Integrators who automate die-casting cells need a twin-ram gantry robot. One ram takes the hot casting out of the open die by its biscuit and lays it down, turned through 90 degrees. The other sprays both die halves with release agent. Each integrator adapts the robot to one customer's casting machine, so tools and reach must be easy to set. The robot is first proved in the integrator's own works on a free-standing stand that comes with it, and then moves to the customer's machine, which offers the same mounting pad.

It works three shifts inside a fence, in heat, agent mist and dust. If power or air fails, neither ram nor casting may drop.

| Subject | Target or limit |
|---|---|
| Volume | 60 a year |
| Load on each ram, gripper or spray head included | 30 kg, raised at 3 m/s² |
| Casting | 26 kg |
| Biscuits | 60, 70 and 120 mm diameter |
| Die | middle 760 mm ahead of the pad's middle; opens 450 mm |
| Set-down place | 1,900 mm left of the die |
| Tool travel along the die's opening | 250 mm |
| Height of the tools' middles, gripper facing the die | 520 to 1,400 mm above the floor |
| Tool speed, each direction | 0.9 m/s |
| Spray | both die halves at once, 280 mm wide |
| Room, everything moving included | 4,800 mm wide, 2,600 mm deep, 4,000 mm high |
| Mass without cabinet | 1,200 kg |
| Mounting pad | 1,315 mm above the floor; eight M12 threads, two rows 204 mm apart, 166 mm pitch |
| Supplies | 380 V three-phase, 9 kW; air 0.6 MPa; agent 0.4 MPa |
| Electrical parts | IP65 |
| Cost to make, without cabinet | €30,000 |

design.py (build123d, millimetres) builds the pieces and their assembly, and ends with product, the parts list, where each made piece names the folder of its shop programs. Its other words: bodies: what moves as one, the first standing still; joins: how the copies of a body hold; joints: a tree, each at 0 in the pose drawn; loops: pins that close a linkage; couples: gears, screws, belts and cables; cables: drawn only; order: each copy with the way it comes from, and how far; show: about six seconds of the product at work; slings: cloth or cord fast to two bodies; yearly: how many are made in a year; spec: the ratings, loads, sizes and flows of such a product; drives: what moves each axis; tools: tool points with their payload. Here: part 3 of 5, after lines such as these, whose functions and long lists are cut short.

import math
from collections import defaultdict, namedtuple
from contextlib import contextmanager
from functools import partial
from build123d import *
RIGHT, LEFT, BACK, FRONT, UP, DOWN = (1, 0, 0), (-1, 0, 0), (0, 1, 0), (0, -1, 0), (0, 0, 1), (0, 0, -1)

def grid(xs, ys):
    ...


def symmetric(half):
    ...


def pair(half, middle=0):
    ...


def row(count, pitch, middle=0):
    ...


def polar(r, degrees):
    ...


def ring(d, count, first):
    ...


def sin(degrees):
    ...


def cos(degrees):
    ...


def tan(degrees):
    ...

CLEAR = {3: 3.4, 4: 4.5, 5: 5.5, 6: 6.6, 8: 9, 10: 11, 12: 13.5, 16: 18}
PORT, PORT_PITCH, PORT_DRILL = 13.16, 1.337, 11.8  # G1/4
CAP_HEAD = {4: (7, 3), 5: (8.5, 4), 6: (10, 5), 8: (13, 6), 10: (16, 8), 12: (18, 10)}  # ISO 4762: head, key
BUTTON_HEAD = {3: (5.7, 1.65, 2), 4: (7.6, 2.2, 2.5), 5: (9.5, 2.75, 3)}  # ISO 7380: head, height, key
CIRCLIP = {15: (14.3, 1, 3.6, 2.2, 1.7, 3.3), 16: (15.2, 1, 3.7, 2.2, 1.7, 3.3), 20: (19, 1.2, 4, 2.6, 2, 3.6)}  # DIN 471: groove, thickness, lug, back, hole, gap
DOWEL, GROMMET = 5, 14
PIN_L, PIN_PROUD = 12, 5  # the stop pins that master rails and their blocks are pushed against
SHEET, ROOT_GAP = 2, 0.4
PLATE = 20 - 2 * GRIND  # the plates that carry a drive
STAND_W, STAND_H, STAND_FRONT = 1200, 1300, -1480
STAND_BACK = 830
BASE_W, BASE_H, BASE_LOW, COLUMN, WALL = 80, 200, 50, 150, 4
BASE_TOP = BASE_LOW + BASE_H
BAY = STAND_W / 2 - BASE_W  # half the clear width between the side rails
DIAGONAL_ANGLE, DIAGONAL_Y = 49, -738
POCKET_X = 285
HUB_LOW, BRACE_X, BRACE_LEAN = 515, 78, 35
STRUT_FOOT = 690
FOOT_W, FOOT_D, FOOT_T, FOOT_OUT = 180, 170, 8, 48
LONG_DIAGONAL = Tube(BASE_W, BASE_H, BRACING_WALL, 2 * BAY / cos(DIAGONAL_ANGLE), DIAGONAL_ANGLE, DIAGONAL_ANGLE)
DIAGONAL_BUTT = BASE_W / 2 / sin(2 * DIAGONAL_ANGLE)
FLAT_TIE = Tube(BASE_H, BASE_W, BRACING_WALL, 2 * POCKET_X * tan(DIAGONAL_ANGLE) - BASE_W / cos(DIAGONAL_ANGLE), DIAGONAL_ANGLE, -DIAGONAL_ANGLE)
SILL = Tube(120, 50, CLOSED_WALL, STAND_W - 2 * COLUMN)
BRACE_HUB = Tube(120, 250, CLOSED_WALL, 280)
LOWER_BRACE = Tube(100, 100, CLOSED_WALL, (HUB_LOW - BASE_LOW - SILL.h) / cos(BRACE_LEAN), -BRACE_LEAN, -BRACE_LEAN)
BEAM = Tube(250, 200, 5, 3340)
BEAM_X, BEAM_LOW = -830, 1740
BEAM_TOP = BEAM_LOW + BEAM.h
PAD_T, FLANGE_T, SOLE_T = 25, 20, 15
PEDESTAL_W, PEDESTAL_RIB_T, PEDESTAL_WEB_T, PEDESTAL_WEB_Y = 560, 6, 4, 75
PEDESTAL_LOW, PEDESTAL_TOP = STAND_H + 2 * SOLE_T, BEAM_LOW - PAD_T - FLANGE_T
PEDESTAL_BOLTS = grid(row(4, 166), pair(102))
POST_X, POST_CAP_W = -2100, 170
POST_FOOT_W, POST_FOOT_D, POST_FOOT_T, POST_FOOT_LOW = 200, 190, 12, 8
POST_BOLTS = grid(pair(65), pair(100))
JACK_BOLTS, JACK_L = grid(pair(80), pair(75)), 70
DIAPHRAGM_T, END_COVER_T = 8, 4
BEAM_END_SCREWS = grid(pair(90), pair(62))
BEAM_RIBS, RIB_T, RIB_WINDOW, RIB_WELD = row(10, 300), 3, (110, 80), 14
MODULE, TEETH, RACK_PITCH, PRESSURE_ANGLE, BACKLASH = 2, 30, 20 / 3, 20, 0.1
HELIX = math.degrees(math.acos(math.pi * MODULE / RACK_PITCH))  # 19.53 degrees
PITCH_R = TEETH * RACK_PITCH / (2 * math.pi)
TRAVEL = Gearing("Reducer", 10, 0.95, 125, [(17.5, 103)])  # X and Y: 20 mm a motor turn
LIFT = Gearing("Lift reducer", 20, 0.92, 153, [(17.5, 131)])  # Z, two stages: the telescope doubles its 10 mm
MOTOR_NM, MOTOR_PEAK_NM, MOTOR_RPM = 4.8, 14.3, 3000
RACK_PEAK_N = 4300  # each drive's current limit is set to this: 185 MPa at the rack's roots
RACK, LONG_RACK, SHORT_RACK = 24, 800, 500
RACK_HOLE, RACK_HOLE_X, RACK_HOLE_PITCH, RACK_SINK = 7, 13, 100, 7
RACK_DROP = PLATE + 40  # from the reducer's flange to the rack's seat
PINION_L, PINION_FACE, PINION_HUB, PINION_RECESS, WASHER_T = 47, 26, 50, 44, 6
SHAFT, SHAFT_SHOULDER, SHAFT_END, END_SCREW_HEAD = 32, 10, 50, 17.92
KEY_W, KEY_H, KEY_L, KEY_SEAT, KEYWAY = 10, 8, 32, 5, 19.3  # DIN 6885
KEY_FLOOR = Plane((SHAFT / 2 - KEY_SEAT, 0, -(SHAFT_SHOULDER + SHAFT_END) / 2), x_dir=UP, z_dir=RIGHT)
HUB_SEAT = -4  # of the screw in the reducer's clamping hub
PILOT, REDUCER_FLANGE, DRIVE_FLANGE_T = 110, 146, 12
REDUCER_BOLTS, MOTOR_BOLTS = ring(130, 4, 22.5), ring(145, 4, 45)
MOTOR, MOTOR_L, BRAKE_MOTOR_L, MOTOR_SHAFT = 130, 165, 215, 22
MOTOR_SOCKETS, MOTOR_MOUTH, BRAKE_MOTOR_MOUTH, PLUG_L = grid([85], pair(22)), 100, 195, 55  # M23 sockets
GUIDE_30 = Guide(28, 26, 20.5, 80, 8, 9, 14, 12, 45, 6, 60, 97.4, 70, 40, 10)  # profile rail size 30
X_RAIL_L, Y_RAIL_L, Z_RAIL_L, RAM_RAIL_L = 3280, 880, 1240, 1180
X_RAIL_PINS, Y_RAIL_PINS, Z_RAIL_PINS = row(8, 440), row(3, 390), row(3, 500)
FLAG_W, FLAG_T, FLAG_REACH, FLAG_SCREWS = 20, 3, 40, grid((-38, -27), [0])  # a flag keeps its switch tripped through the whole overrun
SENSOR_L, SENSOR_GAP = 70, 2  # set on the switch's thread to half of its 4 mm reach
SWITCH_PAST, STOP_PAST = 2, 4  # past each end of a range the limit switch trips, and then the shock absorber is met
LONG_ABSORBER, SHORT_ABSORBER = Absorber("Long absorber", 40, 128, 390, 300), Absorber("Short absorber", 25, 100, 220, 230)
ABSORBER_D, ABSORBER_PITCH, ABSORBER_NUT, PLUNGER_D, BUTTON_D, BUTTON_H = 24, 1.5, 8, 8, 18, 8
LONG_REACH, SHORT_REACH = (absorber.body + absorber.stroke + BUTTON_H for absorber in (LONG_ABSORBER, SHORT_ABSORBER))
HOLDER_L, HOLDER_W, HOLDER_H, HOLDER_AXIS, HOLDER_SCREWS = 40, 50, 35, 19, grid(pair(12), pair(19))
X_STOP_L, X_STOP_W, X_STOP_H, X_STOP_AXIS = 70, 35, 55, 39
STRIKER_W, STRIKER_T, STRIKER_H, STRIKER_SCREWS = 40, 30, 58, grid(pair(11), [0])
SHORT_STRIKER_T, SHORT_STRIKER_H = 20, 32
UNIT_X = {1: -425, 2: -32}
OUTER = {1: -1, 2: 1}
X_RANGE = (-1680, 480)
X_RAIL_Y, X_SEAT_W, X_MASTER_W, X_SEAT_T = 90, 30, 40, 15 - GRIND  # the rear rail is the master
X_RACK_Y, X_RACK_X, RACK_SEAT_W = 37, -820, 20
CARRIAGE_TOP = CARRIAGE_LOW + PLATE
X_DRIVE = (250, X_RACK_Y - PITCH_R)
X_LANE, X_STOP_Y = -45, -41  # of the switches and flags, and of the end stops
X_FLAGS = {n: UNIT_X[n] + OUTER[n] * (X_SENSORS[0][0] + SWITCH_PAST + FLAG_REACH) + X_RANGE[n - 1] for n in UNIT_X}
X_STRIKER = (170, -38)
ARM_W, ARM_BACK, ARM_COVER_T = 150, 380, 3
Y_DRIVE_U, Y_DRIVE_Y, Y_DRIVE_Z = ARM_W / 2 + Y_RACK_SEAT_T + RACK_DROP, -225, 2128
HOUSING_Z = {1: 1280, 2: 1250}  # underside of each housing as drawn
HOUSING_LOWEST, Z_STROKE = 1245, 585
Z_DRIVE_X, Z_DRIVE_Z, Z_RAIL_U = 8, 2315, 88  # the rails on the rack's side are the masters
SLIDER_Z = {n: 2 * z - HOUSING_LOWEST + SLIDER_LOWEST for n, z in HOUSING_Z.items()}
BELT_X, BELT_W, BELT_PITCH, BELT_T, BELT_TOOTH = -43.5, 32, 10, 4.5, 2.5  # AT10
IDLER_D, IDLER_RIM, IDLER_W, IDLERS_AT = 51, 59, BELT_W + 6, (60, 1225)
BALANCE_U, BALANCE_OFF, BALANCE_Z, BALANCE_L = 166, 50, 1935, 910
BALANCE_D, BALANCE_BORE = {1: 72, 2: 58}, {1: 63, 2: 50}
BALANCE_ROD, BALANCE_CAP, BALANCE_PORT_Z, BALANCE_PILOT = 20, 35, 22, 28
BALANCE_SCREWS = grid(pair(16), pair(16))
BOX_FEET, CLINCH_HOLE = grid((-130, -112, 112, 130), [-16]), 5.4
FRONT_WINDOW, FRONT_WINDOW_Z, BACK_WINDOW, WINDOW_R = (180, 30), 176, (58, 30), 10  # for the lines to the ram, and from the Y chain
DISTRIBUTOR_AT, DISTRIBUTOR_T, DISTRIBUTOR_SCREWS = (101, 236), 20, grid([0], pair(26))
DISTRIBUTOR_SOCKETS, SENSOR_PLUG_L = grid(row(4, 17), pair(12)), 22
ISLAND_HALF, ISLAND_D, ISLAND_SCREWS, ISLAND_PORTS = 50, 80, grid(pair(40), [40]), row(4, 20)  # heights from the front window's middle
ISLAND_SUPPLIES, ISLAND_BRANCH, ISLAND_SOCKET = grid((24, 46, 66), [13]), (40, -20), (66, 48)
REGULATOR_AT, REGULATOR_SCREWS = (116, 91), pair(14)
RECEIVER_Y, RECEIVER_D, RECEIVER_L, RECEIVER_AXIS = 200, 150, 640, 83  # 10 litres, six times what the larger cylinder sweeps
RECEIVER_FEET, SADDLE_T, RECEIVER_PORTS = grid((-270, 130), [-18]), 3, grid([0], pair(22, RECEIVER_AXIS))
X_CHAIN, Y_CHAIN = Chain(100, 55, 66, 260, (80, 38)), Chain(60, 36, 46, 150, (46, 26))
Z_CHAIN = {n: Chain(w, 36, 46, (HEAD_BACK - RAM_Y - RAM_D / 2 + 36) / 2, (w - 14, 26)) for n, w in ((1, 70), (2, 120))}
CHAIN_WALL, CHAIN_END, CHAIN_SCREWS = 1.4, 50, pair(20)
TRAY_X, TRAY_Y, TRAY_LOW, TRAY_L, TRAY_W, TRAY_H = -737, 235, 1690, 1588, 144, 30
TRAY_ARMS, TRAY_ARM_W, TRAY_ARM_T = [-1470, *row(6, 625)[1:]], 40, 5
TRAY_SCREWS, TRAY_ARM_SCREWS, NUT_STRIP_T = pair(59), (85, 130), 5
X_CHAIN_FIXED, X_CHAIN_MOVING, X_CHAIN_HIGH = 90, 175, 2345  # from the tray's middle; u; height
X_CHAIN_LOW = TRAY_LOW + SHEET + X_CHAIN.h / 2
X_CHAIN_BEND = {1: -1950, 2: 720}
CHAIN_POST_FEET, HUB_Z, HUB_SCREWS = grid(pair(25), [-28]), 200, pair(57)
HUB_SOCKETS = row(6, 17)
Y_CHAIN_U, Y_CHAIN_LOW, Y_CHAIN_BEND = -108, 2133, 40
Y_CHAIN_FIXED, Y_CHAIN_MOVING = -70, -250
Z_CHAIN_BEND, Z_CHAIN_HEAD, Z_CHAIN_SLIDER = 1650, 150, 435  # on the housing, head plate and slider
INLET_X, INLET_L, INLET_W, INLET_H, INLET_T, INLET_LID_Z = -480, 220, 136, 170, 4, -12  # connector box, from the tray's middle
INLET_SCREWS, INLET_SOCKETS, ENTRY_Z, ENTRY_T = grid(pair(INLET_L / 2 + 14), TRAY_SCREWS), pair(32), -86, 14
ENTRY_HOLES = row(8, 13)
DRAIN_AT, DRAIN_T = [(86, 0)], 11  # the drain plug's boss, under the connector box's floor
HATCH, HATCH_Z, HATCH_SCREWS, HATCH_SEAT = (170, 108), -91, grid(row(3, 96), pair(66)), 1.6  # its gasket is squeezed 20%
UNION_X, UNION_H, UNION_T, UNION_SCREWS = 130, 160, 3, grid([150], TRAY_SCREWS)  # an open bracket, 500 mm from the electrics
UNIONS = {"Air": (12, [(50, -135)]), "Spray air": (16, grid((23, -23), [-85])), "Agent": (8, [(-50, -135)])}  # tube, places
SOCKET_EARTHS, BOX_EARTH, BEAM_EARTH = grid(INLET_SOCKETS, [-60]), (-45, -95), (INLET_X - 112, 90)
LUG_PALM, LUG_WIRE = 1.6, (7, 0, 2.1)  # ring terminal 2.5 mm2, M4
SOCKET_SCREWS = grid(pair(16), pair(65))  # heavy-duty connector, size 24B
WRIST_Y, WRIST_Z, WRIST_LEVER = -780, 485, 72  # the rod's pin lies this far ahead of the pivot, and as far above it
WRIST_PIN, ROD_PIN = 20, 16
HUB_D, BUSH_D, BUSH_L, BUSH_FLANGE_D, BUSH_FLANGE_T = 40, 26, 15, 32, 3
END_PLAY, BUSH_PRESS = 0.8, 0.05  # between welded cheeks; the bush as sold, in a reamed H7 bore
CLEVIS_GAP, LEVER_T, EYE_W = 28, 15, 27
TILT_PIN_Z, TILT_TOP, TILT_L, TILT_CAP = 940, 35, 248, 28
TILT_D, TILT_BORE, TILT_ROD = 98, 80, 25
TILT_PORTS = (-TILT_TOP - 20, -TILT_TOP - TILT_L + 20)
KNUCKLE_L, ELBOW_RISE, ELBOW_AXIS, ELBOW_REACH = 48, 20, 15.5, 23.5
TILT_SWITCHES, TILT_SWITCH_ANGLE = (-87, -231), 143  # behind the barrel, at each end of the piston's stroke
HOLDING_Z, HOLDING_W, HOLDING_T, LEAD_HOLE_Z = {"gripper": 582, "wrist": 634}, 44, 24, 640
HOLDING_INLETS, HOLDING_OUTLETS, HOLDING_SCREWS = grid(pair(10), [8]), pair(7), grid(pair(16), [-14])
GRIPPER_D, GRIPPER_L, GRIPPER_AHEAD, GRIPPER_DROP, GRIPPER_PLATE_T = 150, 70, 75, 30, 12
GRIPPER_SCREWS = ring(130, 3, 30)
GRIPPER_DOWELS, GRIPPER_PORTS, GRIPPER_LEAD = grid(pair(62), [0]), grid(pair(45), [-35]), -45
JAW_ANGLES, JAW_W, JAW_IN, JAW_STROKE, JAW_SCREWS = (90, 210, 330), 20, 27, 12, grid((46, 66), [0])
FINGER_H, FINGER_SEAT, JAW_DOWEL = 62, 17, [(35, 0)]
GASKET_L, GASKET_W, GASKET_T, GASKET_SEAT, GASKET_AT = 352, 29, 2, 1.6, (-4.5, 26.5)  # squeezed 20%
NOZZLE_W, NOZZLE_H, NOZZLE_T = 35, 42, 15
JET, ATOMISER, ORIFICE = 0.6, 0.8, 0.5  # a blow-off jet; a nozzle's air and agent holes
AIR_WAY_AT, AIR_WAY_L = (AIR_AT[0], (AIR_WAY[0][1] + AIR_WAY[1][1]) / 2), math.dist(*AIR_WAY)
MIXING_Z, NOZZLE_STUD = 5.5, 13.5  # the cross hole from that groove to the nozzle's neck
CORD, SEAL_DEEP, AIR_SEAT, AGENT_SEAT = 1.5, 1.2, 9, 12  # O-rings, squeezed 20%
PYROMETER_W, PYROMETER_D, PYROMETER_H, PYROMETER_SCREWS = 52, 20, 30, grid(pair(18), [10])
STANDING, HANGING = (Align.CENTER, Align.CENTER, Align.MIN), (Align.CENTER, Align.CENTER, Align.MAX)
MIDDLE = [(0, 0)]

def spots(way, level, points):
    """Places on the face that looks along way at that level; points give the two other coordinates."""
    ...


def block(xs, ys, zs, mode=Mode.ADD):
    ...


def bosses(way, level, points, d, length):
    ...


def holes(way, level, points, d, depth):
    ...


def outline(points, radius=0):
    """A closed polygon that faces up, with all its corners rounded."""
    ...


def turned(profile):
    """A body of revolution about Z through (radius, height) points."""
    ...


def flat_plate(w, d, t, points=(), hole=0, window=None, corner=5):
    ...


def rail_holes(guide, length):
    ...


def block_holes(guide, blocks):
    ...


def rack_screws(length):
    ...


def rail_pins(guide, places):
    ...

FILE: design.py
def make_pyrometer_holder():
    with BuildPart() as holder:
        block(pair(PYROMETER_W / 2), (0, PYROMETER_D), (-PYROMETER_H, 0))
        holes(UP, 0, PYROMETER_SCREWS, CLEAR[4], PYROMETER_H)
        holes(FRONT, 0, [(0, -PYROMETER_H / 2)], 12, PYROMETER_D)  # M12 x 1
    return holder.part


# ================================================================ bought: fasteners and small parts
def hexagon(flats, low, high, mode=Mode.ADD):
    with BuildSketch(Plane.XY.offset(low)) as sketch:
        RegularPolygon(flats / 2, 6, major_radius=False)
    extrude(sketch.sketch, amount=high - low, mode=mode)


def make_cap_screw(d, length):
    head, key = CAP_HEAD[d]
    with BuildPart() as screw:
        add(turned([(0, -length), (d / 2, -length), (d / 2, 0), (head / 2, 0), (head / 2, d), (0, d)]))
        hexagon(key, 0.45 * d, d, Mode.SUBTRACT)
    return screw.part


def make_button_screw(d, length):
    head, high, key = BUTTON_HEAD[d]
    with BuildPart() as screw:
        add(turned([(0, -length), (d / 2, -length), (d / 2, 0), (head / 2, 0), (head / 2, 0.3 * high), (d / 2, high), (0, high)]))
        hexagon(key, 0.4 * high, high, Mode.SUBTRACT)
    return screw.part


def make_end_screw():
    with BuildPart() as screw:
        add(turned([(0, -20), (4, -20), (4, 4 - END_SCREW_HEAD / 2), (END_SCREW_HEAD / 2, 0), (0, 0)]))
        hexagon(5, -3.5, 0, Mode.SUBTRACT)
    return screw.part


def make_jack_bolt():
    with BuildPart() as bolt:
        Cylinder(8, JACK_L, align=HANGING)
        hexagon(24, 0, 10)
    return bolt.part


def make_nut(d, flats, high):
    with BuildPart() as nut:
        hexagon(flats, 0, high)
        Hole(d / 2)
    return nut.part


def make_ring(bore, outside, high):
    with BuildPart() as plain:
        Cylinder(outside / 2, high, align=STANDING)
        Hole(bore / 2)
    return plain.part


def make_dowel(length):
    with BuildPart() as dowel:
        Cylinder(DOWEL / 2, length, align=STANDING)
        chamfer(dowel.edges().filter_by(GeomType.CIRCLE), 0.5)
    return dowel.part


def make_circlip(shaft):
    groove, t, lug, back, hole, gap = CIRCLIP[shaft]
    inner, across = groove / 2, gap / 2 + hole
    with BuildPart() as clip:
        with BuildSketch() as flat:
            with Locations((0, 0.2 * back)):
                Circle(inner + 0.8 * back)
            with Locations(*grid(pair(across), [-0.6 * inner])):
                Rectangle(2 * hole, inner + lug, align=(Align.CENTER, Align.MAX))
            Circle(inner + lug, mode=Mode.INTERSECT)
            Circle(inner, mode=Mode.SUBTRACT)
            Rectangle(gap, inner + 2 * lug, align=(Align.CENTER, Align.MAX), mode=Mode.SUBTRACT)
            fillet(flat.vertices(), 0.15 * back)
            with Locations(*grid(pair(across), [-math.sqrt((inner + lug - hole) ** 2 - across**2)])):
                Circle(hole / 2, mode=Mode.SUBTRACT)
        extrude(amount=t)
    return clip.part


def make_wrist_bush():
    r, seat, low = WRIST_PIN / 2, (BUSH_D + BUSH_PRESS) / 2, BUSH_FLANGE_T - BUSH_L
    return turned([(r, low), (seat, low), (seat, 0), (BUSH_FLANGE_D / 2, 0), (BUSH_FLANGE_D / 2, BUSH_FLANGE_T), (r, BUSH_FLANGE_T)])


def make_key():
    with BuildPart() as key:
        with BuildSketch():
            SlotOverall(KEY_L, KEY_W)
        extrude(amount=KEY_H)
        ends = key.faces().sort_by(Axis.Z)
        chamfer(ends[0].edges() + ends[-1].edges(), 0.5)
    return key.part


def make_set_screw():
    with BuildPart() as screw:
        add(turned([(0, -4), (1.15, -4), (1.5, -3.65), (1.5, 0), (0, 0)]))
        hexagon(1.5, -1.6, 0, Mode.SUBTRACT)
    return screw.part


def make_absorber(absorber):
    """Stands on its tail."""
    with BuildPart() as tube:
        Cylinder(ABSORBER_D / 2, absorber.body, align=STANDING)
        chamfer(tube.edges().filter_by(GeomType.CIRCLE), 1)
        holes(UP, absorber.body, MIDDLE, PLUNGER_D, absorber.stroke + 21)
    return tube.part


def make_plunger(absorber):
    low, neck, r = absorber.body - 20, absorber.body + absorber.stroke, PLUNGER_D / 2
    return turned([(0, low), (r, low), (r, neck), (BUTTON_D / 2, neck), (BUTTON_D / 2, neck + BUTTON_H), (0, neck + BUTTON_H)])


def make_grommet(hole, panel):
    bore, rim, lip = hole / 2 - 2, hole / 2 + 2, hole / 2 + 1
    return turned([(bore, 2), (rim, 2), (rim, 0), (hole / 2, 0), (hole / 2, -panel), (lip, -panel), (hole / 2, -panel - 2), (bore, -panel - 2)])


def make_edging(window):
    """A rubber U strip laid round a window in sheet; its face lies on z = 0."""
    w, h = window
    with BuildPart() as strip:
        for grow, low, high, mode in ((0, -SHEET, 0, Mode.ADD), (2, 0, 1.5, Mode.ADD), (1, -SHEET - 1.5, -SHEET, Mode.ADD), (-2, -5, 5, Mode.SUBTRACT)):
            with BuildSketch(Plane.XY.offset(low)):
                RectangleRounded(w + 2 * grow, h + 2 * grow, WINDOW_R + grow)
            extrude(amount=high - low, mode=mode)
    return strip.part


def make_clinch_nut():
    return turned([(2, -0.9), (CLINCH_HOLE / 2, -0.9), (CLINCH_HOLE / 2, 0), (3.95, 0), (3.95, 2), (2, 2)])


def make_earth_lug():
    with BuildPart() as lug:
        Cylinder(4, LUG_PALM, align=STANDING)
        block((0, 7.5), pair(1.8), (0, LUG_PALM))
        bosses(RIGHT, LUG_WIRE[0], [LUG_WIRE[1:]], 4.1, 7)
        holes(RIGHT, LUG_WIRE[0] + 7, [LUG_WIRE[1:]], 2.6, 6)
        Hole(2.15)
    return lug.part


def make_bulkhead_union(tube):
    thread = tube + 8
    with BuildPart() as union:
        bosses(UP, -30, MIDDLE, thread, 40)
        hexagon(thread + 4, 0, 6)
        Hole(tube / 2 - 1)
        for way, level in ((UP, 10), (DOWN, -30)):
            holes(way, level, MIDDLE, tube, 18)
    return union.part


def make_drain_plug():
    """Its top ends level with the inside of the connector box's floor; a filter parts its two bores."""
    length = DRAIN_T + INLET_T
    with BuildPart() as plug:
        Cylinder(10, length, align=HANGING)
        hexagon(24, 0, 9)
        holes(DOWN, -length, MIDDLE, 8, length + 3)
        holes(UP, 9, MIDDLE, 8, 3)
    return plug.part


def make_agent_seal():
    with BuildPart() as seal:
        Torus((AGENT_SEAT - CORD) / 2, CORD / 2)
    return seal.part


def make_air_seal():
    """A round O-ring as it lies in its oblong seat."""
    r = (AIR_SEAT - CORD) / 2
    with BuildSketch() as seat:
        SlotCenterToCenter(AIR_WAY_L, 2 * r, rotation=90)
    with BuildPart() as seal:
        with BuildSketch(Plane(seat.wire() @ 0, z_dir=seat.wire() % 0)):
            Circle(CORD / 2)
        sweep(path=seat.wire())
    return seal.part


def make_straight_fitting(tube, bore, body, flats, high):
    with BuildPart() as fitting:
        add(turned([(0, -7), (PORT / 2, -7), (PORT / 2, 0), (body / 2, 0), (body / 2, high), (0, high)]))
        hexagon(flats, 0, 5.5)
        Hole(bore / 2)
        holes(UP, high, MIDDLE, tube, high - 3)
    return fitting.part


def make_elbow_fitting():
    with BuildPart() as elbow:
        add(turned([(0, -7), (PORT / 2, -7), (PORT / 2, 0), (7.5, 0), (7.5, 23), (0, 23)]))
        hexagon(16, 0, 5.5)
        bosses(RIGHT, 0, [(0, ELBOW_AXIS)], 13.8, ELBOW_REACH)
        holes(DOWN, -7, MIDDLE, 6, 7 + ELBOW_AXIS)
        holes(RIGHT, ELBOW_REACH, [(0, ELBOW_AXIS)], 8, ELBOW_REACH + 4)
    return elbow.part


def make_nozzle():
    """The agent comes in at its foot, past a check valve and an orifice; air joins it from the neck, and the mist leaves by the tube."""
    neck = MIXING_Z - NOZZLE_T
    with BuildPart() as nozzle:
        add(turned([(0, -NOZZLE_STUD), (4, -NOZZLE_STUD), (4, neck - 1.5), (3, neck - 1.5), (3, neck + 1.5), (4, neck + 1.5), (4, 0), (0, 0)]))
        hexagon(12, 0, 7)
        with Locations(Location((0, 0, 5), (15, 0, 0))):  # the copper tube is aimed at the die
            Cylinder(2.5, 36, align=STANDING)
            Cylinder(1, 36, align=STANDING, mode=Mode.SUBTRACT)
        holes(UP, 5.5, MIDDLE, 4, 6.5 - neck)  # mixing chamber
        holes(DOWN, -NOZZLE_STUD, MIDDLE, 3, 2)
        holes(DOWN, -NOZZLE_STUD, MIDDLE, ORIFICE, 4)
        holes(LEFT, -4, [(0, neck)], ATOMISER, 4)
    return nozzle.part


def make_barrel_sensor(length):
    return turned([(0, 0), (6, 0), (6, length - 6), (4, length - 6), (3, length), (0, length)])


# ================================================================ bought: guides, motors and reducers
def rail_section(guide, play):
    w, waist, h = guide.rail_w / 2 + play, guide.waist / 2 + play, guide.rail_h
    return Plane.YZ * outline(symmetric([(w, 0), (w, 0.45 * h), (waist, 0.63 * h), (w, 0.8 * h), (w, h + play)]))


def make_rail(guide, length):
    with BuildPart() as rail:
        extrude(rail_section(guide, 0), amount=length / 2, both=True)
        ends = rail.edges().group_by(Axis.X)
        chamfer(ends[0] + ends[-1], 0.8)  # lead-in for the blocks' seals
        holes(UP, guide.rail_h, rail_holes(guide, length), guide.hole, guide.rail_h)
        holes(UP, guide.rail_h, rail_holes(guide, length), guide.head, guide.sink)
    return rail.part


def make_guide_block(guide):
    with BuildPart() as runner:
        block(pair(guide.steel_l / 2), pair(guide.block_w / 2), (guide.gap, guide.height))
        block(pair(guide.block_l / 2), pair(guide.block_w / 2 - 1), (guide.gap, guide.height - 2))  # end caps with their seals
        bosses(RIGHT, guide.block_l / 2, [(0, guide.height - 8)], 8, 4)  # grease nipple
        bosses(RIGHT, guide.block_l / 2, [(0, guide.height - 8)], 6, 10)
        extrude(rail_section(guide, 0.05), amount=guide.block_l / 2, both=True, mode=Mode.SUBTRACT)
        holes(UP, guide.height, block_holes(guide, MIDDLE), guide.screw, guide.deep)
    return runner.part


def make_reducer(gear):
    """Its flange lies on z = 0 and its output points down."""
    top = gear.length
    with BuildPart() as case:
        with BuildSketch(Plane.XY.offset(top)) as adapter:
            Rectangle(MOTOR, MOTOR)
            chamfer(adapter.vertices(), 10)
        extrude(amount=-30)
        bosses(UP, 0, MIDDLE, PILOT, top)
        holes(UP, top, REDUCER_BOLTS, 14, 30)  # ways for the key
        bosses(UP, 0, MIDDLE, REDUCER_FLANGE, DRIVE_FLANGE_T)
        bosses(DOWN, 0, MIDDLE, PILOT - 0.04, 4)
        holes(UP, DRIVE_FLANGE_T, REDUCER_BOLTS, CLEAR[8], DRIVE_FLANGE_T)
        holes(UP, top, MOTOR_BOLTS, 8, 20)
        holes(LEFT, -MOTOR / 2, gear.hub_screw, 12, MOTOR / 2)
        add(turned([(0, -4), (20.05, -4), (20.05, 14.95), (45.05, 14.95), (45.05, 70.05), (25.05, 70.05), (25.05, top - 7), (PILOT / 2, top - 7),
                    (PILOT / 2, top), (0, top)]), mode=Mode.SUBTRACT)
    return case.part


def make_reducer_output():
    with BuildPart() as carrier:
        add(turned([(0, -SHAFT_END), (SHAFT / 2, -SHAFT_END), (SHAFT / 2, -SHAFT_SHOULDER), (20, -SHAFT_SHOULDER), (20, 15), (45, 15),
                    (45, 60), (6, 60), (6, 38), (0, 38)]))
        with BuildSketch(KEY_FLOOR):
            SlotOverall(KEY_L, KEY_W)
        extrude(amount=KEY_H, mode=Mode.SUBTRACT)
        holes(DOWN, -SHAFT_END, MIDDLE, 8, 19)
    return carrier.part


def make_reducer_input(gear):
    """The sun shaft, with the slit hub that clamps the motor's shaft."""
    top = gear.length - 13
    with BuildPart() as sun:
        add(turned([(0, 40), (5.5, 40), (5.5, 60.1), (45, 60.1), (45, 70), (25, 70), (25, top), (0, top)]))
        holes(UP, top, MIDDLE, MOTOR_SHAFT, 40)
        block(pair(1), (0, 25), (top - 28, top), Mode.SUBTRACT)
        for d, level in ((11, HUB_SEAT), (CLEAR[6], 0), (6, 25)):
            holes(LEFT, -25, gear.hub_screw, d, 25 + level)
    return sun.part


def make_motor(length, mouth, way):
    """Its flange lies on z = 0; the two angled sockets open at mouth, along way."""
    with BuildPart() as motor:
        for corner, high in ((10, DRIVE_FLANGE_T), (40, length - 25)):
            with BuildSketch() as section:
                Rectangle(MOTOR, MOTOR)
                chamfer(section.vertices(), corner)
            extrude(amount=high)
        bosses(UP, 0, MIDDLE, 90, length)  # encoder
        bosses(DOWN, 0, MIDDLE, PILOT - 0.04, 5)
        holes(UP, DRIVE_FLANGE_T, MOTOR_BOLTS, CLEAR[8], DRIVE_FLANGE_T)
        for x, y in MOTOR_SOCKETS:
            block((50, x + 13), pair(13, y), (mouth - way[2] * 36, mouth - way[2] * 10))
        bosses(way, mouth - way[2] * 10, MOTOR_SOCKETS, 23, 10)
        add(turned([(0, -5), (12.55, -5), (12.55, 19.95), (36, 19.95), (36, 110.05), (10.05, 110.05), (10.05, 151), (0, 151)]), mode=Mode.SUBTRACT)
    return motor.part


def make_rotor():
    return turned([(0, -50), (MOTOR_SHAFT / 2, -50), (MOTOR_SHAFT / 2, -6), (12.5, -6), (12.5, 20), (35, 20), (35, 110), (10, 110), (10, 150), (0, 150)])


def make_motor_plug():
    return turned([(0, 0), (11.5, 0), (11.5, -8), (13.5, -8), (13.5, 14), (12, 14), (12, 42), (7, PLUG_L), (0, PLUG_L)])


def make_belt():
    """An open AT10 belt round both idlers; its two ends meet in the ram's clamp."""
    span = IDLERS_AT[1] - IDLERS_AT[0]
    with BuildPart() as belt:
        with BuildSketch(Plane.YZ):
            with Locations((sum(IDLERS_AT) / 2, 0)):
                SlotCenterToCenter(span, IDLER_D + 2 * BELT_T)
                SlotCenterToCenter(span, IDLER_D + 2 * BELT_TOOTH, mode=Mode.SUBTRACT)
            for at, way in zip(IDLERS_AT, (180, 0)):
                with Locations((at, 0)):
                    with PolarLocations(IDLER_D / 2, 9, way - 80, 180):
                        Rectangle(BELT_TOOTH + 0.5, 5, align=(Align.MIN, Align.CENTER))
        extrude(amount=BELT_W / 2, both=True)
    return belt.part


# ================================================================ bought: pneumatics and electrics
def cylinder_barrel(d, bore, rod, length, cap):
    """A round air cylinder that stands on its rod end."""
    r = d / 2
    return turned([(rod / 2 + 0.05, 0), (r, 0), (r, cap), (r - 0.6, cap + 1), (r, cap + 2), (r, length - cap - 2), (r - 0.6, length - cap - 1),
                   (r, length - cap), (r, length - 2), (r - 2, length), (0, length), (0, length - cap), (bore / 2, length - cap),
                   (bore / 2, cap), (rod / 2 + 0.05, cap)])


def make_balance_cylinder(n):
    r = BALANCE_D[n] / 2
    with BuildPart() as barrel:
        add(cylinder_barrel(BALANCE_D[n], BALANCE_BORE[n], BALANCE_ROD, BALANCE_L, BALANCE_CAP))
        with Locations((0, 0, -2)):
            add(make_ring(BALANCE_ROD + 0.1, BALANCE_PILOT, 2))
        holes(DOWN, 0, BALANCE_SCREWS, 8, 13)
        block(pair(r), (r - 2, r), (0, BALANCE_CAP - 1), Mode.SUBTRACT)
        holes(BACK, r - 2, [(0, BALANCE_PORT_Z)], PORT, 11)
        holes(UP, BALANCE_CAP, [(0, r - 11.5)], 5, BALANCE_CAP - BALANCE_PORT_Z)
        holes(UP, BALANCE_L, MIDDLE, 8, BALANCE_CAP)  # breather
    return barrel.part


def make_balance_rod(n):
    """Origin: level with the housing's underside."""
    piston = BALANCE_Z + BALANCE_CAP + STOP_PAST + SHORT_ABSORBER.stroke + 10 - HOUSING_LOWEST
    r, head = BALANCE_ROD / 2, BALANCE_BORE[n] / 2 - 0.05
    return turned([(0, -10), (8, -10), (8, 34), (r, 34), (r, piston), (head, piston), (head, piston + 90), (0, piston + 90)])


def make_wrist_cylinder():
    """Hangs from its clevis pin, which lies along X."""
    r = TILT_D / 2
    with BuildPart() as barrel:
        with Locations((0, 0, -TILT_TOP - TILT_L)):
            add(cylinder_barrel(TILT_D, TILT_BORE, TILT_ROD, TILT_L, TILT_CAP))
        block(pair(35), pair(33), (-TILT_TOP, 8 - TILT_TOP))
        for way in (LEFT, RIGHT):
            bosses(way, way[0] * CLEVIS_GAP / 2, MIDDLE, 34, LEVER_T)
            block((way[0] * CLEVIS_GAP / 2, way[0] * (CLEVIS_GAP / 2 + LEVER_T)), pair(17), (-TILT_TOP, 0))
        holes(RIGHT, r, MIDDLE, ROD_PIN, TILT_D)
        for z, way in zip(TILT_PORTS, (UP, DOWN)):
            block((r - 2, r), pair(r), pair(10, z), Mode.SUBTRACT)
            block(pair(r), (-r, 2 - r), pair(14, z + 7 * way[2]), Mode.SUBTRACT)  # spanner flat
            holes(RIGHT, r - 2, [(0, z)], PORT, 14)
            holes(way, z, [(r - 13, 0)], 5, 10)
        with Locations(Rot(0, 0, TILT_SWITCH_ANGLE)):
            block((r - 1, r + 1), pair(4), (TILT_SWITCHES[1] - 18, TILT_SWITCHES[0] + 18))  # rail for the switches
    return barrel.part


def make_wrist_switch():
    with BuildPart() as switch:
        block((TILT_D / 2 + 1, TILT_D / 2 + 7), pair(3), pair(14))
    return switch.part


def make_holding_valve():
    """Its inlets reach into the ram; its outlets look toward -Y."""
    half = HOLDING_W / 2
    with BuildPart() as valve:
        add(flat_plate(HOLDING_W, HOLDING_W, HOLDING_T, HOLDING_SCREWS, CLEAR[4], corner=2))
        bosses(DOWN, 0, HOLDING_INLETS, 14, 6)
        holes(DOWN, -6, HOLDING_INLETS, AIR[0], 16)
        holes(FRONT, -half, grid(HOLDING_OUTLETS, [HOLDING_T / 2]), AIR[0], 16)
        bosses(UP, HOLDING_T, HOLDING_INLETS, 8, 5)  # the throttles' screws
    return valve.part


def make_wrist_rod():
    """Origin: on the knuckle's pin; drawn fully in."""
    top = TILT_PIN_Z - TILT_TOP - TILT_CAP - WRIST_Z - WRIST_LEVER - 0.1
    low = top - (TILT_L - 2 * TILT_CAP - 2 * WRIST_LEVER - 0.2)
    r, head = TILT_ROD / 2, TILT_BORE / 2 - 0.05
    return turned([(0, 24), (10, 24), (10, 64), (r, 64), (r, low), (head, low), (head, top), (0, top)])


def make_rod_knuckle():
    with BuildPart() as knuckle:
        bosses(RIGHT, -EYE_W / 2, MIDDLE, 36, EYE_W)
        block(pair(EYE_W / 2), pair(13), (0, 26))
        bosses(UP, 26, MIDDLE, 34, KNUCKLE_L - 26)
        block(pair(EYE_W / 2), pair(20), pair(KNUCKLE_L), Mode.INTERSECT)
        holes(RIGHT, EYE_W / 2, MIDDLE, ROD_PIN, EYE_W)
        holes(UP, KNUCKLE_L, MIDDLE, 20, 27)
    return knuckle.part


def make_gripper():
    with BuildPart() as body:
        Cylinder(GRIPPER_D / 2, GRIPPER_L, align=STANDING)
        chamfer(body.edges().group_by(Axis.Z)[-1], 1.5)
        holes(UP, 30, MIDDLE, 100, 25)  # the piston's bore
        holes(UP, GRIPPER_L, MIDDLE, 30.1, 40)
        holes(UP, GRIPPER_L, MIDDLE, 76, 2)
        with PolarLocations(0, 3, JAW_ANGLES[0]):
            block((0, 56), pair(JAW_W / 2 + 0.05), (30, 62), Mode.SUBTRACT)
            block((JAW_IN - 0.1, GRIPPER_D), pair(JAW_W / 2 + 0.05), (60, GRIPPER_L), Mode.SUBTRACT)
            block((JAW_IN - 0.1, GRIPPER_D), pair(JAW_W / 2 + 3.05), (60, 65.05), Mode.SUBTRACT)
        holes(UP, GRIPPER_L, GRIPPER_SCREWS, CLEAR[8], GRIPPER_L)
        holes(UP, GRIPPER_L, GRIPPER_SCREWS, 14, 10)
        holes(UP, GRIPPER_L, [polar(GRIPPER_D / 2 - 1, a) for a in (135, 165, 255, 285)], 6, GRIPPER_L)  # switch grooves
        holes(DOWN, 0, GRIPPER_DOWELS, DOWEL, 10)
        holes(DOWN, 0, GRIPPER_PORTS, PORT, 9)
    return body.part


def make_gripper_cap():
    with BuildPart() as cap:
        bosses(DOWN, GRIPPER_L, MIDDLE, 76, 2)
        with PolarLocations(0, 3, JAW_ANGLES[0]):
            block((JAW_IN - 0.1, GRIPPER_D), pair(JAW_W / 2 + 0.1), (60, GRIPPER_L), Mode.SUBTRACT)
        holes(UP, GRIPPER_L, ring(58, 3, 30), 6, 0.6)
    return cap.part


def make_gripper_piston():
    """Its three wedges drive the jaws' pins out as it advances."""
    with BuildPart() as wedge:
        block((0, 50), (-9, -0.1), (10, 47.5))
        with BuildSketch(Plane.XZ):
            SlotCenterPoint((32 + JAW_STROKE / 2, 42 - JAW_STROKE / 2), (31, 43), 6.1)
        extrude(amount=9, mode=Mode.SUBTRACT)
    with BuildPart() as piston:
        bosses(UP, 5.1, MIDDLE, 99.9, 12.8)
        bosses(UP, 5.1, MIDDLE, 30, 42.4)
        with PolarLocations(0, 3, JAW_ANGLES[0]):
            add(wedge.part)
    return piston.part


def make_gripper_jaw():
    with BuildPart() as jaw:
        block((JAW_IN, GRIPPER_D / 2), pair(JAW_W / 2), (60.05, GRIPPER_L + 1))
        block((JAW_IN, GRIPPER_D / 2 - 2), pair(JAW_W / 2 + 3), (60.05, 65))
        block((JAW_IN, 38), (0, 9), (37, 61))
        bosses(FRONT, 0, [(32, 42)], 6, 9)
        holes(UP, GRIPPER_L + 1, JAW_SCREWS, 6, 9)
        holes(UP, GRIPPER_L + 1, JAW_DOWEL, DOWEL, 6)
    return jaw.part


def make_valve_island(n):
    """Its front lies on y = 0. The push-in outlets look through the box's front window, and the supply comes in from the inner side."""
    side, half = OUTER[n], ISLAND_HALF
    with BuildPart() as island:
        block(pair(half), (4, ISLAND_D), (-28, 25))
        block(pair(half), (0, ISLAND_D), (25, 56))
        for u, (tube, _) in zip(ISLAND_PORTS, TO_RAM[n]):
            block(pair(9, u), (2, ISLAND_D - 2), (56, 62))
            holes(FRONT, 4, [(side * u, 0)], tube, 15)
        for port, (tube, _) in zip(ISLAND_SUPPLIES, HOSES[n]):
            holes((-side, 0, 0), -side * half, [port], tube, 12)
        holes((side, 0, 0), side * half, [ISLAND_BRANCH], AIR[0], 12)
        bosses((side, 0, 0), side * half, [ISLAND_SOCKET], 12, 10)
        holes(FRONT, 0, ISLAND_SCREWS, 4, 10)
    return island.part


def make_distributor():
    """Its back lies on y = 0; each socket is drawn with its moulded plug or cap."""
    with BuildPart() as distributor:
        block(pair(38), (0, DISTRIBUTOR_T), pair(32))
        bosses(BACK, DISTRIBUTOR_T, DISTRIBUTOR_SOCKETS, 12, SENSOR_PLUG_L)
        holes(FRONT, 0, DISTRIBUTOR_SCREWS, 4, 10)
    return distributor.part


def make_regulator():
    with BuildPart() as regulator:
        block(pair(22), (0, 56), pair(22))
        bosses(DOWN, -22, [(0, 28)], 34, 45)
        holes(UP, 22, [(0, 40)], 8, 12)
        holes(BACK, 56, MIDDLE, 8, 12)
        holes(FRONT, 0, grid([0], REGULATOR_SCREWS), 4, 10)
    return regulator.part


def make_receiver():
    """Its two saddles straddle the arm."""
    half = ARM_W / 2 + SADDLE_T
    with BuildPart() as tank:
        bosses(BACK, -RECEIVER_L / 2, [(0, RECEIVER_AXIS)], RECEIVER_D, RECEIVER_L)
        fillet(tank.edges().filter_by(GeomType.CIRCLE), 20)
        for y, z in RECEIVER_FEET:
            block(pair(half), pair(12, y), (z - 8, SADDLE_T))
            block(pair(ARM_W / 2), pair(12, y), (z - 8, 0), Mode.SUBTRACT)
            block(pair(35), pair(12, y), (0, 20))
        holes(BACK, RECEIVER_L / 2 - 15, [(0, RECEIVER_AXIS)], RECEIVER_D - 5, RECEIVER_L - 30)
        bosses(BACK, RECEIVER_L / 2, RECEIVER_PORTS, 16, 25)  # drain and safety valve
        bosses(FRONT, -RECEIVER_L / 2, RECEIVER_PORTS, 20, 12)
        for port, (tube, _) in zip(RECEIVER_PORTS, (MAIN_AIR, AIR)):
            holes(FRONT, -RECEIVER_L / 2 - 12, [port], tube, 30)
        holes(RIGHT, half, RECEIVER_FEET, CLEAR[5], 2 * half)
    return tank.part

def make_sensor_hub():
    with BuildPart() as hub:
        block(pair(15), (-20, 0), pair(64))
        holes(FRONT, -20, grid([0], HUB_SCREWS), CLEAR[4], 20)
        bosses(FRONT, -20, grid([0], HUB_SOCKETS), 12, 12)
    return hub.part


def make_inlet_socket():
    with BuildPart() as socket:
        add(flat_plate(43, 140, 4, SOCKET_SCREWS, CLEAR[4]))
        block(pair(21), pair(60), (0, 28))
        block(pair(17), pair(55), (-12, 0))
    return socket.part


def make_entry_plate():
    with BuildPart() as plate:
        add(flat_plate(43, 140, 4, SOCKET_SCREWS, CLEAR[4]))
        block(pair(21), pair(59), (0, ENTRY_T))
        for y, (d, _) in zip(ENTRY_HOLES, LEADS):
            holes(UP, ENTRY_T, [(0, y)], d, ENTRY_T)
    return plate.part


def make_inlet_plug():
    with BuildPart() as plug:
        block(pair(21), pair(60), (28, 80))
        fillet(plug.edges().filter_by(Axis.Z), 5)
        bosses(UP, 80, MIDDLE, 40, 22)
    return plug.part


# ================================================================ bought: energy chains
def chain_path(radius, bend, end, rise=0):
    """From the fixed end along X to the bend, round it to the left and back to x = end, climbing by rise on the way."""
    crest = bend - end - CHAIN_END - 10
    slope = 2 * math.degrees(math.atan2(rise, crest))
    with BuildLine() as path:
        run = Line((0, 0), (bend, 0))
        run = JernArc(run @ 1, run % 1, radius, 180 - slope)
        if rise:
            run = JernArc(run @ 1, run % 1, radius + crest / sin(slope), slope)
        Line(run @ 1, (end, 2 * radius + rise))
    return path.wire()


def x_chain_path(n):
    side = OUTER[n]
    bend, end = side * (X_CHAIN_BEND[n] - TRAY_X), side * (UNIT_X[n] - TRAY_X) + X_CHAIN_MOVING
    return chain_path(X_CHAIN.radius, bend - X_CHAIN_FIXED, end - X_CHAIN_FIXED, X_CHAIN_HIGH - X_CHAIN_LOW - 2 * X_CHAIN.radius)


def y_chain_path():
    return chain_path(Y_CHAIN.radius, Y_CHAIN_BEND - Y_CHAIN_FIXED, Y_CHAIN_MOVING - Y_CHAIN_FIXED)


def z_chain_path(n):
    start = Z_DRIVE_Z + Z_CHAIN_HEAD
    return chain_path(Z_CHAIN[n].radius, HOUSING_Z[n] + Z_CHAIN_BEND - start, SLIDER_Z[n] + Z_CHAIN_SLIDER - start)


def make_chain(chain, path, first_seat):
    """An enclosed chain, link by link. Each end bracket lies on one wall: the first on the left (1) or right (-1), the last on the left."""
    first, last = CHAIN_END + 6, path.length - CHAIN_END - 6
    count = round((last - first) / chain.pitch)
    seams = [first + k * (last - first) / count for k in range(count + 1)]
    stations = [(0, 0), *[(s + ds, dip) for s in seams for ds, dip in ((-2.5, 0), (0, 3), (2.5, 0))], (path.length, 0)]

    def beside(s, aside):
        at, way = path @ (s / path.length), path % (s / path.length)
        return (at.X - aside * way.Y, at.Y + aside * way.X)

    def band(half):
        return outline([beside(s, half - dip) for s, dip in stations] + [beside(s, dip - half) for s, dip in stations[::-1]])

    with BuildPart() as links:
        extrude(band(chain.h / 2), amount=chain.w / 2, both=True)
        extrude(band(chain.h / 2 - CHAIN_WALL), amount=chain.w / 2 - CHAIN_WALL, both=True, mode=Mode.SUBTRACT)
        for way in (UP, DOWN):  # the pivots
            holes(way, way[2] * chain.w / 2, [beside(s, 0) for s in seams], 0.7 * chain.h, 0.6)
        for s, seat in ((CHAIN_END / 2, first_seat), (path.length - CHAIN_END / 2, 1)):
            x, y = beside(s, -seat * chain.h / 2)
            block(pair(CHAIN_END / 2, x), pair(2 * CHAIN_WALL, y), pair(chain.w / 2 - CHAIN_WALL), Mode.SUBTRACT)
            holes(BACK, y + chain.h + 1, grid([x], CHAIN_SCREWS), CLEAR[5], 2 * chain.h + 2)
    return links.part


# ================================================================ the assembly line
places, bodies, joins, benches = defaultdict(list), defaultdict(list), [], [[]]
joints, couples, drives, loops, slings, tools, flows = [], [], [], [], [], [], []
FACING = Rot(90, 0, 0)  # stands a plate up, with its top face to the front


def lay(origin, x=RIGHT, z=UP):
    return Plane(origin, x_dir=x, z_dir=z).location


def heading(place, way=UP):
    return [round(v, 6) for v in (place * Pos(*way)).position - place.position]


def note(piece, body, place):
    places[piece].append(place)
    bodies[body].append(f"{piece}-{len(places[piece])}")
    return bodies[body][-1]


def step(names, way=UP, travel=100, **how):
    benches[-1].append({"put": list(names), **(how or {"from": list(way), "travel": travel})})


def put(piece, body, place, way=UP, travel=100, **how):
    name = note(piece, body, place)
    step([name], way, travel, **how)
    return name


def put_all(piece, body, spread, way=UP, travel=100, **how):
    names = [note(piece, body, place) for place in spread]
    step(names, way, travel, **how)
    return names


def weld(piece, body, place, way, *onto, travel=300):
    """Puts a piece in place and MIG-welds it to others."""
    name = put(piece, body, place, way, travel)
    joins.extend([name, other, "weld"] for other in onto)
    return name


def fit(piece, body, frame, way, level, points, travel=60, **how):
    """Screws, dowels and the like that enter a face of the piece which lies at frame."""
    return put_all(piece, body, [frame * spot for spot in spots(way, level, points)], heading(frame, way), travel, **how)


def press(names, into):
    joins.extend([name, into, "press"] for name in names)


@contextmanager
def aside(name, way=UP, travel=300, **how):
    """What is put inside is built on a bench first, and then goes in as one."""
    benches.append([])
    yield
    steps = benches.pop()
    benches[-1].append({"group": name, "steps": steps})
    step(["@" + name], way, travel, **how)


def joint(name, kind, on, moves, place, axis=UP, span=None, **more):
    joints.append({"name": name, "type": kind, "on": on, "moves": moves, "at": list(place.position), "axis": heading(place, axis),
                   **({"range": list(span)} if span else {}), **more})


def build_stand():
    base = BASE_LOW + BASE_H / 2
    rail_x, column_x = BAY + BASE_W / 2, (STAND_W - COLUMN) / 2
    halves = ((-1, Rot(0, 0, 0)), (1, Rot(0, 0, 180)))
    lean = (sin(BRACE_LEAN), 0, cos(BRACE_LEAN))
    with aside("stand"):
        sill = put("Sill", "frame", Pos(-SILL.length / 2, 0, BASE_LOW + SILL.h / 2))
        uprights = {s: weld("Upright", "frame", lay((s * column_x, 0, BASE_LOW), UP, FRONT), (s, 0, 0), sill) for s, _ in halves}
        foot = lay((-BRACE_X - LOWER_BRACE.length * lean[0], 0, BASE_LOW + SILL.h), lean, FRONT)
        braces = [weld("Lower brace", "frame", turn * foot, FRONT, sill) for _, turn in halves]
        middle = Pos(0, 0, HUB_LOW + BRACE_HUB.h / 2)
        hub = weld("Brace hub", "frame", middle * Pos(-BRACE_HUB.length / 2, 0, 0), UP, *braces)
        top = lay((BRACE_X, 0, HUB_LOW + BRACE_HUB.h), lean, FRONT)
        braces = [weld("Upper brace", "frame", turn * top, FRONT, hub) for _, turn in halves]
        crown = Pos(0, 0, STAND_H - COLUMN / 2)
        head = weld("Head rail", "frame", crown * Pos(-STAND_W / 2, 0, 0), UP, *uprights.values(), *braces)
        for s, turn in halves:
            weld("Brace hub cap", "frame", turn * middle * lay((-BRACE_HUB.length / 2, 0, 0), BACK, RIGHT), (s, 0, 0), hub, travel=40)
            weld("Head rail cap", "frame", turn * crown * lay((-STAND_W / 2, 0, 0), BACK, RIGHT), (s, 0, 0), head)
        weld("Stand pad", "frame", Pos(0, 0, STAND_H), UP, head)
        rails = {s: weld("Side rail", "frame", lay((s * rail_x, STAND_FRONT, base), BACK), FRONT, uprights[s]) for s, _ in halves}
        crossing = Pos(0, DIAGONAL_Y, base)
        long = weld("Long diagonal", "frame", crossing * Rot(0, 0, DIAGONAL_ANGLE) * Pos(-LONG_DIAGONAL.length / 2, 0, 0), UP, *rails.values())
        for s, turn in halves:
            half = weld("Half diagonal", "frame", crossing * turn * Rot(0, 0, -DIAGONAL_ANGLE) * Pos(DIAGONAL_BUTT, 0, 0), UP, rails[-s], long)
            weld("Flat tie", "frame", crossing * turn * lay((POCKET_X, -FLAT_TIE.length / 2, (BASE_H - BASE_W) / 2), BACK), UP, long, half)
        weld("Front rail", "frame", Pos(-BAY, STAND_FRONT + BASE_W / 2, base), FRONT, *rails.values())
        for s, _ in halves:
            leg = weld("Rear leg", "frame", lay((s * column_x, COLUMN / 2, base), BACK), BACK, uprights[s])
            weld("Strut", "frame", lay((s * rail_x, STRUT_FOOT, BASE_TOP), (0, -lean[0], lean[2]), LEFT), (s, 0, 0), leg, uprights[s], head)
            for y, above, inward in ((STAND_FRONT + BASE_W / 2, rails[s], 1), (STAND_BACK - BASE_W / 2, leg, -1)):
                stub = weld("Foot stub", "frame", lay((s * rail_x, y, FOOT_T), UP, FRONT), (s, 0, 0), above)
                plate = lay((s * (rail_x + FOOT_OUT - 5), y + inward * (FOOT_D - BASE_W - 10) / 2, 0), (s, 0, 0))
                weld("Stand foot", "frame", plate, (s, 0, 0), stub)


def bolt_pedestal(screw, way, level):
    """The screws are brought in from the open sides, between the flanges."""
    for side in (-1, 1):
        fit(screw, "frame", Pos(), way, level, [p for p in PEDESTAL_BOLTS if side * p[1] > 0], path=[[0, 0, 60 * way[2]], [0, side * 100, 0]])


def build_supports():
    middle = (PEDESTAL_LOW + PEDESTAL_TOP) / 2
    with aside("pedestal"):
        sole = put("Pedestal sole", "frame", Pos(0, 0, PEDESTAL_LOW - SOLE_T))
        webs = [weld("Pedestal web", "frame", lay((0, way[1] * (PEDESTAL_WEB_Y - PEDESTAL_WEB_T), middle), RIGHT, way), UP, sole) for way in (FRONT, BACK)]
        ribs = [weld("Pedestal rib", "frame", lay((way[0] * (PEDESTAL_W / 2 - PEDESTAL_RIB_T), 0, middle), BACK, way), way, sole, *webs) for way in (LEFT, RIGHT)]
        weld("Pedestal flange", "frame", Pos(0, 0, PEDESTAL_TOP), UP, *webs, *ribs)
    bolt_pedestal("Cap screw M12x30", UP, PEDESTAL_LOW)
    with aside("post"):
        foot = put("Post foot", "frame", Pos(POST_X, 0, POST_FOOT_LOW))
        post = weld("Post", "frame", lay((POST_X, 0, POST_FOOT_LOW + POST_FOOT_T), UP, FRONT), UP, foot)
        weld("Post cap", "frame", Pos(POST_X, 0, PEDESTAL_TOP), UP, post)
        fit("Jack bolt", "frame", Pos(POST_X, 0, 0), UP, JACK_L, JACK_BOLTS)


def fit_rail(piece, body, guide, length, place, screw):
    put(piece, body, place, heading(place))
    fit(screw, body, place, UP, guide.rail_h - guide.sink, rail_holes(guide, length))


def fit_rack(piece, body, length, drive, along, screw):
    """A rack whose middle lies that far along from a drive's pinion."""
    # Within the screws' play it is set by a gauge from the master rail, and to its neighbour by a companion rack; each screw holds 1350 N by friction
    place = drive * Pos(PITCH_R, along, -RACK_DROP)
    name = put(piece, body, place, heading(place))
    fit(screw, body, place, UP, RACK - RACK_SINK, grid([RACK_HOLE_X], rack_screws(length)))
    return name


def fit_stop_pins(body, frame, way, level, points, into, length=PIN_L):
    """A master rail or its block is pushed against these and screwed down; the other rail is then drawn parallel by the running blocks."""
    press(fit(f"Dowel {DOWEL}x{length}", body, frame, way, level + sum(way) * (PIN_PROUD - length), points), into)


def fit_absorber(absorber, body, tail, nut_at, nut_from=UP):
    """Screwed in tail first, set to its gap and locked by its nut."""
    step([note(absorber.piece, body, tail), note(f"{absorber.piece} plunger", body, tail)], heading(tail), 110)
    put("Absorber nut", body, tail * Pos(0, 0, nut_at), heading(tail, nut_from))


def fit_striker(piece, body, place, plate):
    put(piece, body, place, heading(place))
    fit("Cap screw M8x35", body, place, DOWN, -plate, STRIKER_SCREWS)


def fit_holder(body, place):
    put("Absorber holder", body, place, heading(place))
    fit("Cap screw M6x30", body, place, DOWN, -PLATE, HOLDER_SCREWS)


def fit_flag(piece, body, place):
    put(piece, body, place, heading(place))
    fit("Cap screw M4x10", body, place, UP, FLAG_T, FLAG_SCREWS)


def fit_switches(body, frame, way, level, points, flag):
    """Proximity switches through a plate whose far face is at level; the flags pass that far from this face."""
    fit("Limit switch", body, frame, way, level - sum(way) * (flag - SENSOR_GAP), points)
    fit("Switch nut", body, frame, way, level, points, travel=30)


def build_beam():
    top = Pos(BEAM_X, 0, BEAM_TOP)
    ends = {n: top * lay((side * BEAM.length / 2, 0, -BEAM.h / 2), (0, side, 0), (side, 0, 0)) for n, side in OUTER.items()}
    seats = [top * Pos(0, y, 0) for y in (X_RAIL_Y, -X_RAIL_Y)]
    with aside("beam"):
        beam = put("Beam", "frame", top)
        for x in sorted(BEAM_RIBS, key=abs):
            way = RIGHT if x > 0 else LEFT
            weld("Beam rib", "frame", top * lay((x - RIB_T / 2, 0, -BEAM.h / 2), BACK, RIGHT), way, beam, travel=BEAM.length / 2 - abs(x) + 20)
        for piece, x in (("Beam pad", 0), ("Post pad", POST_X)):
            weld(piece, "frame", Pos(x, 0, BEAM_LOW - PAD_T), DOWN, beam)
        master = weld("X master seat", "frame", seats[0], UP, beam)
        weld("X rail seat", "frame", seats[1], UP, beam)
        weld("X rack seat", "frame", Pos(X_RACK_X, X_RACK_Y + RACK_HOLE_X, BEAM_TOP), UP, beam)
        for n, end in ends.items():
            weld("Beam diaphragm", "frame", end * Pos(0, 0, -DIAPHRAGM_T), heading(end), beam, travel=100)  # dressed flush for the cover
            weld("X stop", "frame", top * Pos(OUTER[n] * (BEAM.length - X_STOP_L) / 2, X_STOP_Y, 0), UP, beam)
    bolt_pedestal("Cap screw M12x40", DOWN, PEDESTAL_TOP)
    fit("Cap screw M12x40", "frame", Pos(POST_X, 0, 0), DOWN, PEDESTAL_TOP, POST_BOLTS)
    for n, end in ends.items():
        side = OUTER[n]
        put("Beam end cover", "frame", end, heading(end))
        fit("Cap screw M8x12", "frame", end, UP, END_COVER_T, BEAM_END_SCREWS)
        fit_flag("Low flag", "frame", lay((X_FLAGS[n], X_LANE, BEAM_TOP), (-side, 0, 0)))
        tail = UNIT_X[n] + X_RANGE[n - 1] + side * (X_STRIKER[0] + SHORT_STRIKER_T / 2 + STOP_PAST + LONG_REACH)
        fit_absorber(LONG_ABSORBER, "frame", lay((tail, X_STOP_Y, BEAM_TOP + X_STOP_AXIS), UP, (-side, 0, 0)), X_STOP_L - abs(end.position.X - tail))
    fit_stop_pins("frame", seats[0], UP, X_SEAT_T, rail_pins(GUIDE_30, X_RAIL_PINS), master)
    for seat in seats:
        fit_rail("X rail", "frame", GUIDE_30, X_RAIL_L, seat * Pos(0, 0, X_SEAT_T), "Cap screw M8x25")
    for along in row(4, -LONG_RACK):
        fit_rack("Long rack", "frame", LONG_RACK, lay((X_RACK_X, X_DRIVE[1], CARRIAGE_TOP), BACK), along, "Cap screw M6x30")


def fit_earth(place):
    """A ring terminal on a bare spot, under a screw of its own."""
    put("Earth lug", "frame", place, heading(place))
    fit("Button screw M4x6", "frame", place, UP, LUG_PALM, MIDDLE)


def build_tray():
    tray = Pos(TRAY_X, TRAY_Y, TRAY_LOW)
    put_all("Tray arm", "frame", [Pos(TRAY_X + x, BEAM.w / 2, TRAY_LOW) for x in TRAY_ARMS], BACK)
    fit("Button screw M5x10", "frame", Pos(TRAY_X, 0, TRAY_LOW), BACK, BEAM.w / 2 + TRAY_ARM_T, grid(TRAY_ARMS, TRAY_ARM_SCREWS))
    for name, turn in (("right", 0), ("left", 180)):
        half = tray * Rot(0, 0, turn)
        with aside(f"{name} tray", travel=100):
            trough = put("Chain tray", "frame", half)
            weld("Nut strip", "frame", half * Pos(X_CHAIN_FIXED + CHAIN_END / 2, 0, -NUT_STRIP_T), DOWN, trough)
    fit("Button screw M5x10", "frame", tray, UP, SHEET, grid(TRAY_ARMS, TRAY_SCREWS))
    with aside("union bracket", DOWN):
        put("Union bracket", "frame", tray)
        for medium, (_, points) in UNIONS.items():
            fit(f"{medium} union", "frame", tray, RIGHT, UNION_X, points)
            fit(f"{medium} union nut", "frame", tray, LEFT, UNION_X - UNION_T, points)
    fit("Button screw M4x6", "frame", tray, UP, SHEET, UNION_SCREWS)


def build_connector_box():
    box = Pos(TRAY_X + INLET_X, TRAY_Y, TRAY_LOW)
    hatch = box * lay((0, INLET_W / 2, HATCH_Z), LEFT, BACK)
    with aside("connector box", DOWN):
        shell = put("Connector box", "frame", box)
        lid = weld("Connector box lid", "frame", box * Pos(0, 0, INLET_LID_Z - SHEET), UP, shell)
        weld("Connector box side", "frame", box * lay((0, -INLET_W / 2, -INLET_H / 2), RIGHT, FRONT), FRONT, shell, lid)
        weld("Hatch frame", "frame", hatch, BACK, shell, lid)
        weld("Drain boss", "frame", box * Pos(*DRAIN_AT[0], -INLET_H - DRAIN_T), DOWN, shell)
        for at in SOCKET_EARTHS:
            fit_earth(box * lay((INLET_T - INLET_L / 2, *at), DOWN, RIGHT))
        fit_earth(box * lay((-INLET_L / 2, *BOX_EARTH), FRONT, LEFT))
        for y in INLET_SOCKETS:
            socket = box * lay((0, y, -INLET_H), BACK, DOWN)
            for piece, place in (("Inlet socket", socket), ("Entry plate", box * lay((INLET_L / 2, y, ENTRY_Z), BACK, RIGHT))):
                put(piece, "frame", place, heading(place))
                fit("Cap screw M4x10", "frame", place, UP, 4, SOCKET_SCREWS)
            put("Inlet plug", "frame", socket, DOWN)
        fit("Drain plug", "frame", box, DOWN, -INLET_H - DRAIN_T, DRAIN_AT)
        put("Hatch gasket", "frame", hatch * Pos(0, 0, INLET_T + (HATCH_SEAT - GASKET_T) / 2), BACK)
        put("Hatch cover", "frame", hatch * Pos(0, 0, INLET_T + HATCH_SEAT), BACK)
        fit("Button screw M4x8", "frame", hatch, UP, INLET_T + HATCH_SEAT + SHEET, HATCH_SCREWS)
    fit("Button screw M4x6", "frame", box, UP, SHEET, INLET_SCREWS)
    fit_earth(lay((TRAY_X + BEAM_EARTH[0], BEAM.w / 2, TRAY_LOW + BEAM_EARTH[1]), DOWN, BACK))


def fit_drive(axis, body, frame, rack_name, along, sense, brake=False):
    """Reducer, pinion and motor at frame. The rack's middle lies along from the pinion, and moves that way by sense."""
    out, gear = heading(frame), LIFT if brake else TRAVEL
    turning, spinning = f"{axis} pinion", f"{axis} rotor"
    pinion_at = SHAFT_SHOULDER + PINION_L
    shaft = frame * Rot(0, 0, math.degrees((along + (RACK_DROP - pinion_at) * tan(HELIX)) % RACK_PITCH / PITCH_R))
    way_in = [[v * far for v in heading(frame, way)] for way, far in ((UP, 7), (LEFT, 5), (UP, 70))]
    wound_in = {"path": way_in, "lead": TEETH * RACK_PITCH / tan(HELIX), "at": list(frame.position)}
    with aside(f"{axis} reducer", out, 80, **({} if brake else wound_in)):  # a Z drive is in place before its rack
        reducer = [note(gear.piece, body, frame), note(f"{gear.piece} output", turning, shaft), note(f"{gear.piece} input", spinning, frame)]
        step(reducer, out)
        press([put("Pinion key", turning, shaft * KEY_FLOOR.location, heading(shaft, RIGHT))], reducer[1])
        pinion = put("Pinion", turning, shaft * Pos(0, 0, -pinion_at), heading(frame, DOWN))
        fit("End washer", turning, shaft, DOWN, WASHER_T - pinion_at, MIDDLE)
        fit("End screw", turning, shaft, DOWN, -pinion_at, MIDDLE)  # with thread locker
    fit("Cap screw M8x30", body, frame, UP, DRIVE_FLANGE_T, REDUCER_BOLTS, travel=gear.length + 25)
    kind, mouth, way = ("Brake motor", BRAKE_MOTOR_MOUTH, UP) if brake else ("Motor", MOTOR_MOUTH, DOWN)
    seat = frame * Pos(0, 0, gear.length) * Rot(0, 0, -90 if brake else 0)
    motor = [note(kind, body, seat), note(f"{kind} rotor", spinning, seat)]
    step(motor, out, 60)
    fit("Cap screw M8x25", body, seat, UP, DRIVE_FLANGE_T, MOTOR_BOLTS)
    fit("Cap screw M6x16", spinning, frame, LEFT, HUB_SEAT, gear.hub_screw, travel=80)
    joins.append([reducer[2], motor[1], "clamp"])
    fit("Motor plug", body, seat, way, mouth, MOTOR_SOCKETS, travel=30)
    joint(turning, "hinge", body, turning, frame)
    joint(spinning, "hinge", body, spinning, seat)
    couples.append({"follows": turning, "drive": axis, "ratio": sense * math.degrees(1 / PITCH_R), "between": [pinion, rack_name]})
    couples.append({"follows": spinning, "drive": turning, "ratio": gear.ratio, "between": [reducer[2], reducer[1]], "unit": True})
    newtons = 1000 * gear.ratio * gear.efficiency / PITCH_R
    drives.append({"joint": axis, "by": motor, "rated": round(MOTOR_NM * newtons), "peak": min(round(MOTOR_PEAK_NM * newtons), RACK_PEAK_N),
                   "speed": round(MOTOR_RPM / 60 / gear.ratio * TEETH * RACK_PITCH), "brake": brake})


def y_drive_frame(n):
    return lay((UNIT_X[n] + OUTER[n] * Y_DRIVE_U, Y_DRIVE_Y, Y_DRIVE_Z), UP, (OUTER[n], 0, 0))


def y_bracket_frame(n):
    return lay((UNIT_X[n] + OUTER[n] * (Y_DRIVE_U - PLATE), Y_DRIVE_Y, Y_DRIVE_Z), (0, OUTER[n], 0), (OUTER[n], 0, 0))
